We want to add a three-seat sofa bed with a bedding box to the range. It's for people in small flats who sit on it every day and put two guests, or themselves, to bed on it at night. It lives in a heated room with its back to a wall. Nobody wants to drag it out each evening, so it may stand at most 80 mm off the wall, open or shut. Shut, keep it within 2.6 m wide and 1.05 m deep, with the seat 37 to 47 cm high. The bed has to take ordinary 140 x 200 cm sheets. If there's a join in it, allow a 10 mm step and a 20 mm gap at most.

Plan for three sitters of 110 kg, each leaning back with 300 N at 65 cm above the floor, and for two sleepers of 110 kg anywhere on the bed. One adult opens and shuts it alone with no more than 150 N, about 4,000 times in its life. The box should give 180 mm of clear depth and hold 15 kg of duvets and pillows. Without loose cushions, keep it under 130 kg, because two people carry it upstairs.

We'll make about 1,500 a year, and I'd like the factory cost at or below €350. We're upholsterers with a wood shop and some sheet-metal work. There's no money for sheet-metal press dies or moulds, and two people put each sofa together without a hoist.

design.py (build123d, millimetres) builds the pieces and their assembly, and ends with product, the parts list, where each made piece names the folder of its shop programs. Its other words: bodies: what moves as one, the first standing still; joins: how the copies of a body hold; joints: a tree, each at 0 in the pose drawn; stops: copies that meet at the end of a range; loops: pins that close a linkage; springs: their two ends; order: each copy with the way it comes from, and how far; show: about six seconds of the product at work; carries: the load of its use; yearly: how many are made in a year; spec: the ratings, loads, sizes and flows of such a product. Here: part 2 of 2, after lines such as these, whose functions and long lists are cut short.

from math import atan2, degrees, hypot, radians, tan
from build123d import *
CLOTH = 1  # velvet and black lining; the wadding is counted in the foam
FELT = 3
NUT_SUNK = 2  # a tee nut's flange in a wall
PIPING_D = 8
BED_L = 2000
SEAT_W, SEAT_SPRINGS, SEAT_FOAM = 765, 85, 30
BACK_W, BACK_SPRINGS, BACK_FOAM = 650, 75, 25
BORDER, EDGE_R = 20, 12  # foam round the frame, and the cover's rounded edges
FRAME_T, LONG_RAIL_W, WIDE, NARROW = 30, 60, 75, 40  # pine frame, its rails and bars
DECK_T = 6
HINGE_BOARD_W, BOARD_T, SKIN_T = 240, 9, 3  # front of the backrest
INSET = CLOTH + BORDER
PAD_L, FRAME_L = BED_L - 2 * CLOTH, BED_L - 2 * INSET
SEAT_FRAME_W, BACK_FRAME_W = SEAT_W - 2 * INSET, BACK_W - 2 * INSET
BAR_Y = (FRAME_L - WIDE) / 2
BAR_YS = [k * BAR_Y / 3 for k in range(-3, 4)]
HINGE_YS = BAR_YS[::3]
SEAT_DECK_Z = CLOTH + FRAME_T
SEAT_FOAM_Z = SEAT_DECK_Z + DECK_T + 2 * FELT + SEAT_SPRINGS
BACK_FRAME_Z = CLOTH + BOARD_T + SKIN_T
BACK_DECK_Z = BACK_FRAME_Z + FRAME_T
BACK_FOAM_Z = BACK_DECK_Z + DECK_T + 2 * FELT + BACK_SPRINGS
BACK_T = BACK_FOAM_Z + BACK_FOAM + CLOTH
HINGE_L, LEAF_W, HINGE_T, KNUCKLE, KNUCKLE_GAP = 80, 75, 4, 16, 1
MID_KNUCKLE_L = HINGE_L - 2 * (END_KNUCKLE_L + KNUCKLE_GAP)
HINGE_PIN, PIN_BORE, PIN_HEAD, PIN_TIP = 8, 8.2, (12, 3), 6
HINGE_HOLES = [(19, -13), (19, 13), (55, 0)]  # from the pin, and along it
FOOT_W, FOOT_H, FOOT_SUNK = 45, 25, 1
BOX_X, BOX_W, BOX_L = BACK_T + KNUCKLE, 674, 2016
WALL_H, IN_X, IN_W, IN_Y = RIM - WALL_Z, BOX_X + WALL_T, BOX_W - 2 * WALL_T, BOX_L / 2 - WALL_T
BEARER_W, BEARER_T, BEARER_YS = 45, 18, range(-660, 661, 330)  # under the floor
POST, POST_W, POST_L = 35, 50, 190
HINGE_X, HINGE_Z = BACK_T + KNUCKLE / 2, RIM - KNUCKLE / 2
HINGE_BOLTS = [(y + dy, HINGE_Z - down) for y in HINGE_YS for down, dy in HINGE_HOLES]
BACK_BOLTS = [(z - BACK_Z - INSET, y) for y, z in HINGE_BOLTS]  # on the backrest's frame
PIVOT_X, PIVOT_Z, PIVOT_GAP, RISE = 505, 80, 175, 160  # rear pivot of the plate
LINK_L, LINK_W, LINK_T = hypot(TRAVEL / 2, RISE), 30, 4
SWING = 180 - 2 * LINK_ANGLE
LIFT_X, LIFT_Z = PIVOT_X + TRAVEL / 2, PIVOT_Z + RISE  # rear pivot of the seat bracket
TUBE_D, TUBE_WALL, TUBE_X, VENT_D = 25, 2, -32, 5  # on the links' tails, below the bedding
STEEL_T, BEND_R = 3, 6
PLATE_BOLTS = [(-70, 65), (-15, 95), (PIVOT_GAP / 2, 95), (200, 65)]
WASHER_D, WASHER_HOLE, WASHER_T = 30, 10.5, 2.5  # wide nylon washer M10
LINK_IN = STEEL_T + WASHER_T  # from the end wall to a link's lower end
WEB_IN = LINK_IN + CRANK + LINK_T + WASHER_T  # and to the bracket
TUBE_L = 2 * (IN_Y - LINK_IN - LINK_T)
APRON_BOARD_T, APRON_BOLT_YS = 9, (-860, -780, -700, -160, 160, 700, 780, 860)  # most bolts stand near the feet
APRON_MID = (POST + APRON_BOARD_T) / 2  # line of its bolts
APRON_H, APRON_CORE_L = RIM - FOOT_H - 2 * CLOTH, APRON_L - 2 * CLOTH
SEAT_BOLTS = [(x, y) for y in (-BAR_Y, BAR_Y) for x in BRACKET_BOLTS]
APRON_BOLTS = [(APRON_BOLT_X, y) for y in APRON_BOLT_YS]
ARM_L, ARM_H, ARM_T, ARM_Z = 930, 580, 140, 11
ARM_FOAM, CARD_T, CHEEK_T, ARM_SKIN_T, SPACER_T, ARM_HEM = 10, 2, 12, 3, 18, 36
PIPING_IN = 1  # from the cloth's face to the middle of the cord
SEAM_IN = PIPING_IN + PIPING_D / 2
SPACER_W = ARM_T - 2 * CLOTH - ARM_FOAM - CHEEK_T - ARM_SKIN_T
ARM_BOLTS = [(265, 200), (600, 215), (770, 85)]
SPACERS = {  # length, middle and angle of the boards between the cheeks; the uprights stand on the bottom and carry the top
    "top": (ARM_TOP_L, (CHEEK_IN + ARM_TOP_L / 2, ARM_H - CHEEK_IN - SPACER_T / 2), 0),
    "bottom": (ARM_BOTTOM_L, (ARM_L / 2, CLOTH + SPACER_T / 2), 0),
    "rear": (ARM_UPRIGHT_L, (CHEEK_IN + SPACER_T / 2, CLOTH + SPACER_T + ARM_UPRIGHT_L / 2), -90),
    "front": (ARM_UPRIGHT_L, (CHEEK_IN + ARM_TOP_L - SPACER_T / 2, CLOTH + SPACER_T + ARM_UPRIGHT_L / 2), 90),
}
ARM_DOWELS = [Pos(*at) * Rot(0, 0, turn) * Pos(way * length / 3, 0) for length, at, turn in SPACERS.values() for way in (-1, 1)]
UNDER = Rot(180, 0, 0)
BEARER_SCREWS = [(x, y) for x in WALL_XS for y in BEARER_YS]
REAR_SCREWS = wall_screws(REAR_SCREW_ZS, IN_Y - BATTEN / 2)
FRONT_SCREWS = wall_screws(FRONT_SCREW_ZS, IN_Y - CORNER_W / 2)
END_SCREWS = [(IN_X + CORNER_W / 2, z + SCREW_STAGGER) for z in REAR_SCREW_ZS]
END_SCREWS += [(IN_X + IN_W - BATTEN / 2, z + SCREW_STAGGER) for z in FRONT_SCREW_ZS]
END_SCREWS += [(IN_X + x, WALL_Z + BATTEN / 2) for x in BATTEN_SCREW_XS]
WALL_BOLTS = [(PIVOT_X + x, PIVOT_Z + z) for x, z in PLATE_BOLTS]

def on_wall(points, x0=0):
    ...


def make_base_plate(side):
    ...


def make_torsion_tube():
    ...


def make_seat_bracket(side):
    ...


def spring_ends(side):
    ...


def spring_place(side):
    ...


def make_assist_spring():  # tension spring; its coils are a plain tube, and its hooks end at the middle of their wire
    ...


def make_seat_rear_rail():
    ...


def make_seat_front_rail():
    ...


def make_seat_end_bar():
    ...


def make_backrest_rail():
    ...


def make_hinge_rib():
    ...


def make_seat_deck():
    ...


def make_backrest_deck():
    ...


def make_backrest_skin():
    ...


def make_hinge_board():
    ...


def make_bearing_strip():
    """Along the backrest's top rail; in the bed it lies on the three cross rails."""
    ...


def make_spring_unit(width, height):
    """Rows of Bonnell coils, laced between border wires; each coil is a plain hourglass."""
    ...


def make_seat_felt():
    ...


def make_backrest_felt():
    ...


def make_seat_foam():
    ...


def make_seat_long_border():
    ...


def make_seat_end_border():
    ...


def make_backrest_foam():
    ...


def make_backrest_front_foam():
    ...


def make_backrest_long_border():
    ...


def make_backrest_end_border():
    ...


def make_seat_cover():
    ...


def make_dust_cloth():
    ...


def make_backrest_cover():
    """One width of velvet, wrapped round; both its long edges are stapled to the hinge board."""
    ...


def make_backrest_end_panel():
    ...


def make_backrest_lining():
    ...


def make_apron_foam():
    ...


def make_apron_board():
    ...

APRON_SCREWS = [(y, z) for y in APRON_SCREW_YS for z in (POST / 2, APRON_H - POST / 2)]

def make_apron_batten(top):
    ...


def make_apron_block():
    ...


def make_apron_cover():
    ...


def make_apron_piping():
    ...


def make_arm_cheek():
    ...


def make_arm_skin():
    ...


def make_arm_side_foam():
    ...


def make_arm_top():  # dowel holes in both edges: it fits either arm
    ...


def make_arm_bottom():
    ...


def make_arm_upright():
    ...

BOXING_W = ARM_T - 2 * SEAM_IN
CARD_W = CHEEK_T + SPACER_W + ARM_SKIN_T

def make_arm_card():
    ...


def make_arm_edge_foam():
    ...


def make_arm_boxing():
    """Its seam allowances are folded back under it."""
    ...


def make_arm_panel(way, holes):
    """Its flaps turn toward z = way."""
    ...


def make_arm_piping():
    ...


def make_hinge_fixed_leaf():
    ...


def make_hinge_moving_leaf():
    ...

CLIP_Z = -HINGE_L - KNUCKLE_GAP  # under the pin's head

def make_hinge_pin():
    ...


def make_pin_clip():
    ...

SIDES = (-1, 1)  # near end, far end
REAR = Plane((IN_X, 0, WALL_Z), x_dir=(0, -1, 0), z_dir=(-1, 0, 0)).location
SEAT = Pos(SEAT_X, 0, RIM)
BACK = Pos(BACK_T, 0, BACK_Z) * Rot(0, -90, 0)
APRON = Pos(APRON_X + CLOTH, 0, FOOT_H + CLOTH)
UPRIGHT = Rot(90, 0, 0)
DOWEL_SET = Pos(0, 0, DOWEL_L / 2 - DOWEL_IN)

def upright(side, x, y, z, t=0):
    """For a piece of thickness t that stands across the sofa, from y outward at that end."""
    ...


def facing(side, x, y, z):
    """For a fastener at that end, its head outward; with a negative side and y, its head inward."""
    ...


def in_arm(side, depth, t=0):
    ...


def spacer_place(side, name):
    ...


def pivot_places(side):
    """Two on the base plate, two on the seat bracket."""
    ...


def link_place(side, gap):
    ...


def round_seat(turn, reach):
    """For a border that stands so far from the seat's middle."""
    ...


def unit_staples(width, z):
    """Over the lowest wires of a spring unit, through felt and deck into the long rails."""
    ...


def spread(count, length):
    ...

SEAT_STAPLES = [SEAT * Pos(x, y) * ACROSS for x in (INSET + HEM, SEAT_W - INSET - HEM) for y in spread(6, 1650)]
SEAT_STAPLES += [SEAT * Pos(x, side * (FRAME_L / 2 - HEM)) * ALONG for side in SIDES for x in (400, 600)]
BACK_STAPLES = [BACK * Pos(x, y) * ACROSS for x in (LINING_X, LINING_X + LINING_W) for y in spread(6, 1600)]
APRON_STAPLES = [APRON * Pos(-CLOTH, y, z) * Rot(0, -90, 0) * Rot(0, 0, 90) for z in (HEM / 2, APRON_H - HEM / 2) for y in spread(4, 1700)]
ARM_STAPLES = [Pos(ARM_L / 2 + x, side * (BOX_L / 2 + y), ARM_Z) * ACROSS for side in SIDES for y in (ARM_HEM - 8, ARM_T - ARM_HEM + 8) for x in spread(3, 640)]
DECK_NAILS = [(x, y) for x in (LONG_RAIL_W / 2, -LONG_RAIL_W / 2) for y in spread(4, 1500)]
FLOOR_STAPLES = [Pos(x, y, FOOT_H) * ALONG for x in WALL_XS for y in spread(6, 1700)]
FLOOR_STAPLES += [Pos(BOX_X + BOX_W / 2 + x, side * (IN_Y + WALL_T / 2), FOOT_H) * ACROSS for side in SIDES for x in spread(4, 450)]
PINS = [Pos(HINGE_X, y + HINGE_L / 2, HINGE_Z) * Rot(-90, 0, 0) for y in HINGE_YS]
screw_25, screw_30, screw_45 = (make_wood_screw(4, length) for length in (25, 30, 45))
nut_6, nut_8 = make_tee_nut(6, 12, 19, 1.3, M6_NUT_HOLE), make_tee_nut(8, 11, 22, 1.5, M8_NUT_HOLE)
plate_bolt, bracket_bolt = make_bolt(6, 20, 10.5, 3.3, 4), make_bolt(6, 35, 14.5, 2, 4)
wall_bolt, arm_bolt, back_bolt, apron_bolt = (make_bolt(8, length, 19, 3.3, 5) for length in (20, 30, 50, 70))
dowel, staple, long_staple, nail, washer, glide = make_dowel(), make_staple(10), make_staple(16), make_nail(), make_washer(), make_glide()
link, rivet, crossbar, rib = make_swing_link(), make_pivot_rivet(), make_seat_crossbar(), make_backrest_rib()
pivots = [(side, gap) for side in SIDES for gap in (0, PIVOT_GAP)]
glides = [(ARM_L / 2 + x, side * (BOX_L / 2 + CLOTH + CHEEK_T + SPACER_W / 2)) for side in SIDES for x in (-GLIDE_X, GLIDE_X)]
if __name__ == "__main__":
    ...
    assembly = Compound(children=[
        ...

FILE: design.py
        upright(-1, PIVOT_X, IN_Y, PIVOT_Z) * make_base_plate(-1),  # Left base plate-1
        upright(1, PIVOT_X, IN_Y, PIVOT_Z) * make_base_plate(1),  # Right base plate-1

        *[facing(side, x, BOX_L / 2 - NUT_SUNK, z) * nut_6 for side in SIDES for x, z in WALL_BOLTS],  # Plate tee nut
        *[facing(-side, x, STEEL_T - IN_Y, z) * plate_bolt for side in SIDES for x, z in WALL_BOLTS],  # Plate bolt
        *[link_place(side, gap) * link for side, gap in pivots],  # Swing link
        link_place(1, PIVOT_GAP) * Pos(TUBE_X, 0, LINK_T + TUBE_L / 2) * make_torsion_tube(),  # Torsion tube-1
        upright(-1, LIFT_X, IN_Y - WEB_IN, LIFT_Z) * make_seat_bracket(-1),  # Left seat bracket-1
        upright(1, LIFT_X, IN_Y - WEB_IN, LIFT_Z) * make_seat_bracket(1),  # Right seat bracket-1
        *[place * rivet for side in SIDES for place in pivot_places(side)],  # Pivot rivet
        *[place * washer for side in SIDES for place in pivot_places(side)],  # Pivot washer
        *[spring_place(side) * make_assist_spring() for side in SIDES],  # Assist spring
        SEAT * Pos(INSET, 0, CLOTH) * make_seat_rear_rail(),  # Seat rear rail-1
        SEAT * Pos(SEAT_W - INSET - LONG_RAIL_W, 0, CLOTH) * make_seat_front_rail(),  # Seat front rail-1
        *[SEAT * Pos(INSET, side * BAR_Y, CLOTH) * make_seat_end_bar() for side in SIDES],  # Seat end bar
        *[SEAT * Pos(INSET, y, CLOTH) * crossbar for y in BAR_YS[1:-1]],  # Seat crossbar
        *[SEAT * Pos(INSET + x, y, SEAT_DECK_Z) * nut_6 for x, y in SEAT_BOLTS],  # Bracket tee nut
        *[SEAT * Pos(INSET + x, y, SEAT_DECK_Z) * nut_8 for x, y in APRON_BOLTS],  # Apron tee nut
        SEAT * Pos(INSET, 0, SEAT_DECK_Z) * make_seat_deck(),  # Seat deck-1
        *[SEAT * Pos(INSET + x % SEAT_FRAME_W, y, SEAT_DECK_Z + DECK_T) * nail for x, y in DECK_NAILS],  # Seat deck nail
        *[SEAT * Pos(INSET, 0, z) * make_seat_felt() for z in (SEAT_DECK_Z + DECK_T, SEAT_FOAM_Z - FELT)],  # Seat felt
        SEAT * Pos(INSET, 0, SEAT_DECK_Z + DECK_T + FELT) * make_spring_unit(SEAT_FRAME_W, SEAT_SPRINGS),  # Seat spring unit-1
        *[SEAT * place * long_staple for place in unit_staples(SEAT_FRAME_W, SEAT_DECK_Z)],  # Seat unit staple
        *[round_seat(turn, SEAT_FRAME_W / 2) * make_seat_long_border() for turn in (0, 180)],  # Seat long border
        *[round_seat(turn, FRAME_L / 2) * make_seat_end_border() for turn in (90, 270)],  # Seat end border
        SEAT * Pos(INSET, 0, SEAT_FOAM_Z) * make_seat_foam(),  # Seat foam-1
        SEAT * make_seat_cover(),  # Seat cover-1
        SEAT * make_dust_cloth(),  # Dust cloth-1
        *[place * staple for place in SEAT_STAPLES],  # Seat staple
        *[SEAT * Pos(INSET + x, y, -STEEL_T) * UNDER * bracket_bolt for x, y in SEAT_BOLTS],  # Bracket bolt
        APRON * make_apron_batten(False),  # Apron lower batten-1
        APRON * Pos(0, 0, APRON_H - POST) * make_apron_batten(True),  # Apron upper batten-1
        *[APRON * Pos(0, y, POST) * make_apron_block() for y in spread(3, APRON_CORE_L - POST)],  # Apron block
        APRON * Pos(POST, 0, APRON_H) * Rot(0, 90, 0) * make_apron_board(),  # Apron board-1
        *[APRON * Pos(POST + APRON_BOARD_T, y, z) * Rot(0, 90, 0) * screw_25 for y, z in APRON_SCREWS],  # Apron screw
        APRON * make_apron_foam(),  # Apron foam-1
        APRON * make_apron_cover(),  # Apron cover-1
        APRON * Pos(0, 0, APRON_H + CLOTH - PIPING_D / 2) * make_apron_piping(),  # Apron piping-1
        *[place * staple for place in APRON_STAPLES],  # Apron staple
        *[APRON * Pos(APRON_MID, y, APRON_H - POST) * UNDER * apron_bolt for y in APRON_BOLT_YS],  # Apron bolt
        *[BACK * Pos(x, 0, BACK_FRAME_Z) * make_backrest_rail() for x in (INSET, BACK_W - INSET - LONG_RAIL_W)],  # Backrest rail
        *[BACK * Pos(INSET, y, BACK_FRAME_Z) * make_hinge_rib() for y in HINGE_YS],  # Hinge rib
        *[BACK * Pos(INSET, y, BACK_FRAME_Z) * rib for y in BAR_YS if y not in HINGE_YS],  # Backrest rib
        BACK * Pos(INSET, 0, CLOTH) * make_hinge_board(),  # Hinge board-1
        BACK * Pos(BACK_W - INSET - LONG_RAIL_W, 0, CLOTH) * make_bearing_strip(),  # Bearing strip-1
        BACK * Pos(INSET, 0, BACK_FRAME_Z - SKIN_T) * make_backrest_skin(),  # Backrest skin-1
        *[BACK * Pos(INSET + x, y, BACK_DECK_Z) * nut_8 for x, y in BACK_BOLTS],  # Backrest tee nut
        BACK * Pos(INSET + HINGE_BOARD_W, 0, CLOTH) * make_backrest_front_foam(),  # Backrest front foam-1
        BACK * Pos(INSET, 0, BACK_DECK_Z) * make_backrest_deck(),  # Backrest deck-1
        *[BACK * Pos(INSET + x % BACK_FRAME_W, y, BACK_DECK_Z + DECK_T) * nail for x, y in DECK_NAILS],  # Backrest deck nail
        *[BACK * Pos(INSET, 0, z) * make_backrest_felt() for z in (BACK_DECK_Z + DECK_T, BACK_FOAM_Z - FELT)],  # Backrest felt
        BACK * Pos(INSET, 0, BACK_DECK_Z + DECK_T + FELT) * make_spring_unit(BACK_FRAME_W, BACK_SPRINGS),  # Backrest spring unit-1
        *[BACK * place * long_staple for place in unit_staples(BACK_FRAME_W, BACK_DECK_Z)],  # Backrest unit staple
        BACK * Pos(INSET, 0, BACK_FOAM_Z) * make_backrest_foam(),  # Backrest foam-1
        BACK * Pos(INSET, 0, CLOTH) * Rot(0, -90, 0) * make_backrest_long_border(),  # Backrest long border-1
        BACK * Pos(BACK_W - INSET, 0, BACK_T - CLOTH) * Rot(0, 90, 0) * make_backrest_long_border(),  # Backrest long border-2
        *[BACK * Pos(INSET, side * (FRAME_L + BORDER) / 2, CLOTH) * make_backrest_end_border() for side in SIDES],  # Backrest end border
        BACK * make_backrest_cover(),  # Backrest cover-1
        *[BACK * Pos(BACK_W * (side < 0), side * BED_L / 2) * Rot(0, 0, 180 * (side < 0)) * UPRIGHT * make_backrest_end_panel() for side in SIDES],  # Backrest end panel
        BACK * make_backrest_lining(),  # Backrest lining-1
        *[place * staple for place in BACK_STAPLES],  # Backrest staple
        *[Pos(BOX_X, y, HINGE_Z) * Rot(0, -90, 0) * make_hinge_fixed_leaf() for y in HINGE_YS],  # Hinge fixed leaf
        *[Pos(BACK_T, y, HINGE_Z) * Rot(0, 90, 0) * make_hinge_moving_leaf() for y in HINGE_YS],  # Hinge moving leaf
        *[place * make_hinge_pin() for place in PINS],  # Hinge pin
        *[place * Pos(0, 0, CLIP_Z) * make_pin_clip() for place in PINS],  # Pin clip

        *[Pos(IN_X - NUT_SUNK, y, z) * Rot(0, 90, 0) * nut_8 for y, z in HINGE_BOLTS],  # Wall tee nut
        *[REAR * Pos(at) * Pos(0, 0, HINGE_T) * wall_bolt for at in on_wall(HINGE_BOLTS)],  # Fixed leaf bolt
        *[BACK * Pos(INSET + x, y, -HINGE_T) * UNDER * back_bolt for x, y in BACK_BOLTS],  # Moving leaf bolt
        *[in_arm(side, CLOTH, CHEEK_T) * make_arm_cheek() for side in SIDES],  # Arm cheek
        *[in_arm(side, CLOTH + CHEEK_T + SPACER_W / 2) * Pos(SPACERS["top"][1]) * make_arm_top() for side in SIDES],  # Arm top
        *[spacer_place(side, "bottom") * make_arm_bottom() for side in SIDES],  # Arm bottom

        *[spacer_place(side, name) * make_arm_upright() for side in SIDES for name in ("rear", "front")],  # Arm upright
        *[facing(side, at.position.X, BOX_L / 2 + CLOTH + CHEEK_T, ARM_Z + at.position.Y) * DOWEL_SET * dowel for side in SIDES for at in ARM_DOWELS],  # Arm dowel
        *[facing(side, x, BOX_L / 2 + CLOTH + CHEEK_T, z) * nut_8 for side in SIDES for x, z in ARM_BOLTS],  # Arm tee nut
        *[in_arm(side, CLOTH + CHEEK_T + SPACER_W, ARM_SKIN_T) * make_arm_skin() for side in SIDES],  # Arm skin
        *[in_arm(side, CLOTH, CARD_W) * make_arm_card() for side in SIDES],  # Arm card
        *[in_arm(side, CLOTH + CARD_W, ARM_FOAM) * make_arm_side_foam() for side in SIDES],  # Arm side foam
        *[in_arm(side, SEAM_IN, BOXING_W) * make_arm_edge_foam() for side in SIDES],  # Arm edge foam
        *[in_arm(side, SEAM_IN, BOXING_W) * make_arm_boxing() for side in SIDES],  # Arm boxing
        in_arm(-1, 0) * make_arm_panel(1, True),  # Left inner panel-1
        in_arm(1, 0) * make_arm_panel(-1, True),  # Right inner panel-1
        in_arm(-1, ARM_T) * make_arm_panel(-1, False),  # Left outer panel-1
        in_arm(1, ARM_T) * make_arm_panel(1, False),  # Right outer panel-1
        *[in_arm(side, depth) * make_arm_piping() for side in SIDES for depth in (PIPING_IN, ARM_T - PIPING_IN)],  # Arm piping
        *[place * staple for place in ARM_STAPLES],  # Arm staple
        *[Pos(at) * glide for at in glides],  # Glide
        *[Pos(*at, FOOT_SUNK) * UNDER * screw_25 for at in glides],  # Glide screw
        *[facing(-side, x, -IN_Y, z) * arm_bolt for side in SIDES for x, z in ARM_BOLTS],  # Arm bolt
    ])

GREY, WHITE, BLACK = "#55545b fabric", "white paint", "black paint"
MADE = {  # material, finish: pieces
    ("MDF", WHITE): ["Floor", "Rear wall", "Front wall", "Left end wall", "Right end wall"],
    ("MDF", "MDF"): ["Backrest skin", "Arm skin"],
    ("plywood", "plywood"): ["Seat deck", "Backrest deck", "Hinge board", "Bearing strip", "Apron board", "Arm cheek"],
    ("pine", "pine"): ["Floor bearer", "Lower batten", "Rear post", "Front post", "Rail post", "Cross rail", "Seat rear rail", "Seat front rail",
                       "Seat end bar", "Seat crossbar", "Apron lower batten", "Apron upper batten", "Apron block", "Backrest rail",
                       "Hinge rib", "Backrest rib", "Arm top", "Arm bottom", "Arm upright"],
    ("beech", "beech"): ["Stop block"],
    ("beech", "#94928a paint"): ["Foot"],
    ("structural steel S355", BLACK): ["Left base plate", "Right base plate", "Left seat bracket", "Right seat bracket"],
    ("mild steel S235", BLACK): ["Swing link", "Torsion tube"],
    ("cold-heading steel C10C", "zinc steel"): ["Pivot rivet"],
    ("spring steel", "blackened steel"): ["Assist spring"],
    ("felt", "grey felt"): ["Seat felt", "Backrest felt"],
    ("card", "#a98b62 card"): ["Arm card"],
    # Borders and apron: firm bonded foam of 120 kg/m3. The rest: upholstery foam of 28 kg/m3
    ("foam", "#efe6b8 foam"): ["Seat foam", "Seat long border", "Seat end border", "Apron foam", "Backrest foam", "Backrest front foam",
                               "Backrest long border", "Backrest end border", "Arm side foam", "Arm edge foam"],
    ("fabric", GREY): ["Seat cover", "Apron cover", "Backrest cover", "Backrest end panel", "Arm boxing", "Left inner panel",
                       "Right inner panel", "Left outer panel", "Right outer panel"],
    ("fabric", "black fabric"): ["Dust cloth", "Backrest lining"],
}
pieces = {name: {"folder": name.lower().replace(" ", "_"), "material": material, "finish": finish} for (material, finish), names in MADE.items() for name in names}
pieces["Pivot rivet"]["set"] = True


def buy(names, item, **more):
    pieces.update({name: {"bought": item, **more} for name in names})


def thread(male, d, pitch, start, end):
    return {"material": "zinc steel", "finish": "zinc steel", "threads": [{"male": male, "d": d, "pitch": pitch, "from": [0, 0, start], "to": [0, 0, end]}]}


ZINC = {"material": "zinc steel", "finish": "zinc steel"}
HINGE = f"heavy loose-pin flap hinge 80 x 150 x 4, pin 8, middle knuckle {MID_KNUCKLE_L} long, for M8 bolts, leaves of steel S355"
buy(["Apron screw", "Glide screw"], "WOOD 4x25")
buy(["Stop screw"], "WOOD 4x30")
buy(["Foot screw", "Bearer screw"], "WOOD 4x45")
buy(["Front wall screw", "End wall screw"], "WOOD 5x40")
buy(["Rear wall screw"], "WOOD 5x45")
buy(["Pin clip"], "DIN6799 6")
buy(["Plate bolt"], "ISO7380 M6x20", finish="zinc steel")
buy(["Bracket bolt"], "furniture connector bolt M6 x 35, 4 mm hex socket, zinc steel", grams=8.1, **thread(True, 6, 1, -35, -5))
for name, length, grams in (("Fixed leaf bolt", 20, 12.2), ("Arm bolt", 30, 15.3), ("Moving leaf bolt", 50, 21.5), ("Apron bolt", 70, 27.7)):
    buy([name], f"furniture connector bolt M8 x {length}, 5 mm hex socket, zinc steel", grams=grams, **thread(True, 8, 1.25, -length, -2))
buy(["Plate tee nut", "Bracket tee nut"], "tee nut M6 x 12, four prongs, steel", grams=4.4, **thread(False, 6, 1, -10.7, 1.3))
buy(["Arm tee nut", "Apron tee nut", "Wall tee nut", "Backrest tee nut"], "tee nut M8 x 11, four prongs, steel", grams=6.1, **thread(False, 8, 1.25, -9.5, 1.5))
buy(["Pivot washer"], "plastic washer M10, 10.5 x 30 x 2.5, wide, nylon", material="pa66", finish="white nylon", grams=1.8)
buy(["Rail dowel", "Arm dowel"], "wood dowel 8 x 30, beech, fluted", material="beech", finish="beech", grams=1)
buy(["Floor staple", "Seat unit staple", "Backrest unit staple"], "staple 80/16, crown 12.8 x leg 16, upholstery", grams=0.2, **ZINC)
buy(["Seat deck nail", "Backrest deck nail"], "nail 1.6 x 30, flat head 3.8, steel", material="mild steel wire", finish="bright steel", grams=0.5)
buy(["Seat staple", "Apron staple", "Backrest staple", "Arm staple"], "staple 80/10, crown 12.8 x leg 10, upholstery", grams=0.2, **ZINC)
buy(["Hinge fixed leaf"], HINGE, grams=220, material="structural steel S355", finish="zinc steel")
buy(["Hinge moving leaf"], HINGE, grams=200, material="structural steel S355", finish="zinc steel")
buy(["Hinge pin"], HINGE, grams=36, **ZINC)
buy(["Glide"], "furniture glide 30 x 12, screw-on", material="HDPE", finish="black plastic", grams=8)
buy(["Arm piping", "Apron piping"], "upholstery piping 8 mm with sewing tape, by the metre", material="fabric", finish="#dedad4 fabric", grams=40)
buy(["Seat spring unit"], f"Bonnell spring unit {FRAME_L} x {SEAT_FRAME_W} x {SEAT_SPRINGS}, wire 2.2", material="spring steel", finish="steel", grams=4500)
buy(["Backrest spring unit"], f"Bonnell spring unit {FRAME_L} x {BACK_FRAME_W} x {BACK_SPRINGS}, wire 2.2", material="spring steel", finish="steel", grams=3800)


def each(name, count=1, first=1):
    return [f"{name}-{k}" for k in range(first, first + count)]


def at_end(name, side, count=1):
    """The copies at the near (-1) or far (1) end."""
    return each(name, count, 1 + count * (side > 0))


def put(copies, way=None, travel=300, path=None):
    copies = [copies] if isinstance(copies, str) else copies
    return {"put": copies, **({"path": path} if path else {"from": way, "travel": travel} if way else {})}


def group(name, steps):
    return {"group": name, "steps": steps}


def members(steps):
    return [copy for step in steps for copy in (members(step["steps"]) if "group" in step else step["put"]) if copy[0] != "@"]


def join(kind, firsts, seconds):
    return [[a, b, kind] for a in firsts for b in seconds]


def pair(kind, firsts, seconds):
    return [[a, b, kind] for a, b in zip(firsts, seconds)]


UP, DOWN, AHEAD, BEHIND, FAR, NEAR = [0, 0, 1], [0, 0, -1], [1, 0, 0], [-1, 0, 0], [0, 1, 0], [0, -1, 0]
HAND = {-1: "Left", 1: "Right"}
SEAT_BARS, SEAT_RAILS = each("Seat end bar", 2) + each("Seat crossbar", 5), ["Seat rear rail-1", "Seat front rail-1"]
SEAT_BORDERS = each("Seat long border", 2) + each("Seat end border", 2)
RIBS, BACK_BORDERS = each("Hinge rib", 3) + each("Backrest rib", 4), each("Backrest long border", 2) + each("Backrest end border", 2)
APRON_BATTENS = ["Apron lower batten-1", "Apron upper batten-1"]
BRACKET_NUTS, APRON_NUTS = each("Bracket tee nut", len(SEAT_BOLTS)), each("Apron tee nut", len(APRON_BOLTS))
WALL_NUTS, BACK_NUTS = each("Wall tee nut", len(HINGE_BOLTS)), each("Backrest tee nut", len(BACK_BOLTS))
SEAT_UNIT_STAPLES, BACK_UNIT_STAPLES = each("Seat unit staple", 8), each("Backrest unit staple", 8)
REAR_LINKS, FRONT_LINKS = each("Swing link", 4)[::2], each("Swing link", 4)[1::2]

box_steps = [
    put("Rear wall-1", BEHIND), put(WALL_NUTS, path=[[20, 0, 0], [0, 0, 300]]), put(each("Rear post", 2), UP), put("Front wall-1", AHEAD), put(each("Rail post", 6), UP),
    put(each("Rear wall screw", len(REAR_SCREWS)), BEHIND), put(each("Front wall screw", len(FRONT_SCREWS)), AHEAD),
    *[put(at_end("End wall screw", side, len(END_SCREWS)), [0, side, 0]) for side in SIDES],
    put(each("Rail dowel", 6), UP), put(each("Cross rail", 3), UP),
    put(each("Floor staple", len(FLOOR_STAPLES)) + each("Floor bearer", len(BEARER_YS)) + each("Foot", 4), DOWN),
    put(each("Bearer screw", len(BEARER_SCREWS)) + each("Foot screw", 4), DOWN),
    put(each("Stop block", 3) + each("Hinge fixed leaf", 3), BEHIND), put(each("Stop screw", 6) + each("Fixed leaf bolt", len(HINGE_BOLTS)), BEHIND),
]
apron_steps = [
    put("Apron lower batten-1"), put(each("Apron block", 3), UP), put("Apron upper batten-1", UP), put("Apron board-1", AHEAD),
    put(each("Apron screw", len(APRON_SCREWS)), AHEAD), put("Apron foam-1", AHEAD), put("Apron cover-1", AHEAD), put("Apron piping-1", AHEAD),
    put(each("Apron staple", len(APRON_STAPLES)), BEHIND), put(each("Foot", 2, 5), DOWN), put(each("Foot screw", 2, 5), DOWN),
]
seat_steps = [
    put(SEAT_RAILS), put(SEAT_BARS, UP), put(BRACKET_NUTS + APRON_NUTS, UP), put("Seat deck-1", UP), put(each("Seat deck nail", len(DECK_NAILS)), UP),
    put("Seat felt-1", UP), put("Seat spring unit-1", UP),
    put(SEAT_UNIT_STAPLES[:4], path=[[0, 0, 20], [-300, 0, 0]]), put(SEAT_UNIT_STAPLES[4:], path=[[0, 0, 20], [300, 0, 0]]),
    put("Seat felt-2", UP), put(SEAT_BORDERS[:2], UP), put(SEAT_BORDERS[2:], UP),
    put("Seat foam-1", UP), put("Seat cover-1", UP), put("Dust cloth-1", DOWN), put(each("Seat staple", len(SEAT_STAPLES)), DOWN),
    group("apron", apron_steps), put("@apron", DOWN), put(each("Apron bolt", len(APRON_BOLTS)), path=[[0, 0, -75], [-900, 0, 0]]),
]
back_steps = [
    put(each("Backrest rail", 2)), put(RIBS, BEHIND), put(BACK_NUTS, BEHIND), put("Backrest deck-1", BEHIND), put(each("Backrest deck nail", len(DECK_NAILS)), BEHIND),
    put("Backrest skin-1", AHEAD), put(["Hinge board-1", "Bearing strip-1"], AHEAD), put("Backrest front foam-1", AHEAD),
    put("Backrest felt-1", BEHIND), put("Backrest spring unit-1", BEHIND),
    put(BACK_UNIT_STAPLES[:4], path=[[-20, 0, 0], [0, 0, -300]]), put(BACK_UNIT_STAPLES[4:], path=[[-20, 0, 0], [0, 0, 300]]),
    put("Backrest felt-2", BEHIND), put("Backrest foam-1", BEHIND), put(BACK_BORDERS[:2], BEHIND), put(BACK_BORDERS[2:], BEHIND),
    put("Backrest cover-1", NEAR, BED_L + 100), put("Backrest end panel-1", NEAR), put("Backrest end panel-2", FAR), put("Backrest lining-1", AHEAD),
    put(each("Backrest staple", len(BACK_STAPLES)), AHEAD), put(each("Hinge moving leaf", 3), AHEAD), put(each("Moving leaf bolt", len(BACK_BOLTS)), AHEAD),
]
joins = [
    *join("weld", ["Torsion tube-1"], FRONT_LINKS),  # MIG, all round
    *join("press", WALL_NUTS, ["Rear wall-1"]), *pair("press", BACK_NUTS, sorted(len(HINGE_HOLES) * each("Hinge rib", 3))),
    *pair("glue", each("Rail dowel", 6), each("Rail post", 6)), *pair("glue", each("Rail dowel", 6), sorted(2 * each("Cross rail", 3))),
    *join("glue", SEAT_BARS, SEAT_RAILS), *join("glue", ["Seat deck-1"], SEAT_BARS + SEAT_RAILS),
    *pair("glue", each("Seat felt", 2), ["Seat deck-1", "Seat foam-1"]), *join("glue", SEAT_BORDERS, ["Seat foam-1", "Seat deck-1"]),
    *join("glue", each("Apron block", 3), ["Apron board-1"]), *join("glue", APRON_BATTENS + ["Apron foam-1"], ["Apron board-1"]),
    ["Apron piping-1", "Apron cover-1", "sew"],
    *pair("press", BRACKET_NUTS, sorted(2 * each("Seat end bar", 2))), *join("press", APRON_NUTS, ["Seat front rail-1"]),
    *join("glue", RIBS, each("Backrest rail", 2)), *join("glue", ["Backrest deck-1", "Backrest skin-1"], RIBS),
    *join("glue", ["Backrest skin-1"], ["Hinge board-1", "Bearing strip-1", "Backrest front foam-1", *each("Backrest rail", 2)]),
    *pair("glue", each("Backrest felt", 2), ["Backrest deck-1", "Backrest foam-1"]),
    *join("glue", BACK_BORDERS, ["Backrest foam-1", "Backrest deck-1"]), *join("sew", each("Backrest end panel", 2), ["Backrest cover-1"]),
]
bodies = {"base": [], "seat": members(seat_steps) + each("Bracket bolt", 4), "backrest": members(back_steps),
          "front links": FRONT_LINKS + ["Torsion tube-1"], "left rear link": REAR_LINKS[:1], "right rear link": REAR_LINKS[1:]}


def swing(name, body, side, gap, **more):
    return {"name": name, "type": "hinge", "on": "base", "moves": body, "at": [PIVOT_X + gap, side * (IN_Y - LINK_IN - LINK_T / 2), PIVOT_Z], "axis": NEAR, **more}


def seat_pin(side, gap):
    return {"at": [LIFT_X + gap, side * (IN_Y - WEB_IN + WASHER_T + LINK_T / 2), LIFT_Z], "axis": NEAR}


joints = [{"name": "backrest", "type": "hinge", "on": "base", "moves": "backrest", "at": [HINGE_X, 0, HINGE_Z], "axis": FAR, "range": [0, 90]},
          swing("lift", "left rear link", -1, 0, range=[0, SWING]), swing("right rear link", "right rear link", 1, 0), swing("front links", "front links", -1, PIVOT_GAP),
          {"name": "seat level", "type": "hinge", "on": "left rear link", "moves": "seat", **seat_pin(-1, 0)}]
loops = [{"between": ["right rear link", "seat"], **seat_pin(1, 0)}, *({"between": ["front links", "seat"], **seat_pin(side, PIVOT_GAP)} for side in SIDES)]
lift_steps = [put("Torsion tube-1"), put(FRONT_LINKS[0], NEAR), put(FRONT_LINKS[1], FAR)]
springs, wall_steps, seat_fixing, arm_steps = [], [], [], []

for side in SIDES:
    out, inward, hand = [0, side, 0], [0, -side, 0], HAND[side]
    plate, bracket, (spring,) = f"{hand} base plate-1", f"{hand} seat bracket-1", at_end("Assist spring", side)
    links, rivets, washers = at_end("Swing link", side, 2), at_end("Pivot rivet", side, 4), at_end("Pivot washer", side, 4)
    nuts = at_end("Plate tee nut", side, len(PLATE_BOLTS))
    joins += join("stake", rivets[:2], [plate]) + join("stake", rivets[2:], [bracket])
    joins += join("press", nuts, [f"{hand} end wall-1"])
    bodies["seat"] += [bracket, *rivets[2:], *washers[2:]]
    fixed, moving = spring_ends(side)
    springs.append({"copy": spring, "from": ["base", fixed], "to": ["seat", moving]})
    lift_steps += [put(washers[1], out), put(plate, out), put(washers[0], inward), put(links[0], UP), put(rivets[:2], inward),
                   put(washers[2:], inward), put(bracket, inward), put(rivets[2:], out)]
    wall_steps += [put(f"{hand} end wall-1", out), put(nuts, out), put(at_end("Plate bolt", side, len(PLATE_BOLTS)), inward)]
    seat_fixing += [put(at_end("Bracket bolt", side, 2)[0], path=[[0, 0, -65], [0, -side * 200, 0], [-300, 0, 0], [0, 0, 600]]),
                    put(at_end("Bracket bolt", side, 2)[1], DOWN), put(spring, path=[[0, -side * 200, 0], [-250, 0, 0], [0, 0, 700]])]

    cheek, top, bottom, skin, card, side_foam, edge_foam, boxing = (
        at_end(f"Arm {name}", side)[0] for name in ("cheek", "top", "bottom", "skin", "card", "side foam", "edge foam", "boxing"))
    spacers, dowels, pipings = [top, bottom, *at_end("Arm upright", side, 2)], at_end("Arm dowel", side, 8), at_end("Arm piping", side, 2)
    panels = [f"{hand} inner panel-1", f"{hand} outer panel-1"]
    joins += join("glue", spacers, [cheek, skin]) + join("glue", dowels, [cheek]) + pair("glue", dowels, [s for s in spacers for _ in SIDES])
    joins += join("glue", [card], [cheek, top, edge_foam]) + [[side_foam, skin, "glue"]] + join("sew", pipings, [boxing]) + pair("sew", pipings, panels)
    joins += join("press", at_end("Arm tee nut", side, 3), [cheek])
    arm_steps += [
        group(f"{hand} arm", [put(cheek), put(dowels + at_end("Arm tee nut", side, 3), out), put(spacers[:2], out), put(spacers[2:], out), put(skin, out),
                              put(card, out), put(side_foam, out), put(edge_foam, out), put(boxing, out), put(panels[0], inward), put(panels[1], out),
                              put(pipings[0], inward), put(pipings[1], out), put(at_end("Arm staple", side, 6) + at_end("Glide", side, 2), DOWN), put(at_end("Glide screw", side, 2), DOWN)]),
        put(f"@{hand} arm", out), put(at_end("Arm bolt", side, 3), path=[[0, -side * 200, 0], [0, 0, 600]]),
    ]

product = {
    "name": "Three-seat sofa bed with bedding box",
    "yearly": 1500,
    "pieces": pieces,
    "bodies": bodies,
    "joins": joins,
    "joints": joints,
    "loops": loops,
    "springs": springs,
    # Weight holds seat and backrest on these stops; between them a hand guides both
    # With the seat out, the apron's feet also stand on the floor
    "stops": [{"joint": "lift", "at": 0, "between": ["Dust cloth-1", "Front wall-1"]},
              {"joint": "lift", "at": SWING, "between": ["Dust cloth-1", "Cross rail-2"]},
              {"joint": "backrest", "at": 0, "between": ["Backrest cover-1", "Stop block-2"]},
              {"joint": "backrest", "at": 90, "between": ["Backrest cover-1", "Cross rail-2"]}],
    "order": [put("Floor-1"), put(each("Lower batten", 4), UP), put(each("Front post", 2), UP), group("lift", lift_steps + wall_steps), put("@lift", UP),
              *box_steps, group("backrest", back_steps), put("@backrest", BEHIND),
              put(each("Hinge pin", 3), path=[[0, HINGE_L + 2 * PIN_TIP, 0], [0, 0, 600]]), put(each("Pin clip", 3), UP, 600),
              *arm_steps, group("seat", seat_steps), put("@seat", UP, 600), *seat_fixing],
    "show": [{"move": {"backrest": 90}, "seconds": 1.3}, {"move": {"backrest": 0}, "seconds": 1.3},
             {"move": {"lift": SWING}, "seconds": 2}, {"move": {"lift": 0}, "seconds": 2}],
    "carries": [{"on": ["Seat cover-1"], "newtons": 3300}, {"on": ["Backrest cover-1"], "newtons": 900, "way": BEHIND}],  # three sitters
    "spec": {"size": [1430, 2300, None]},
}
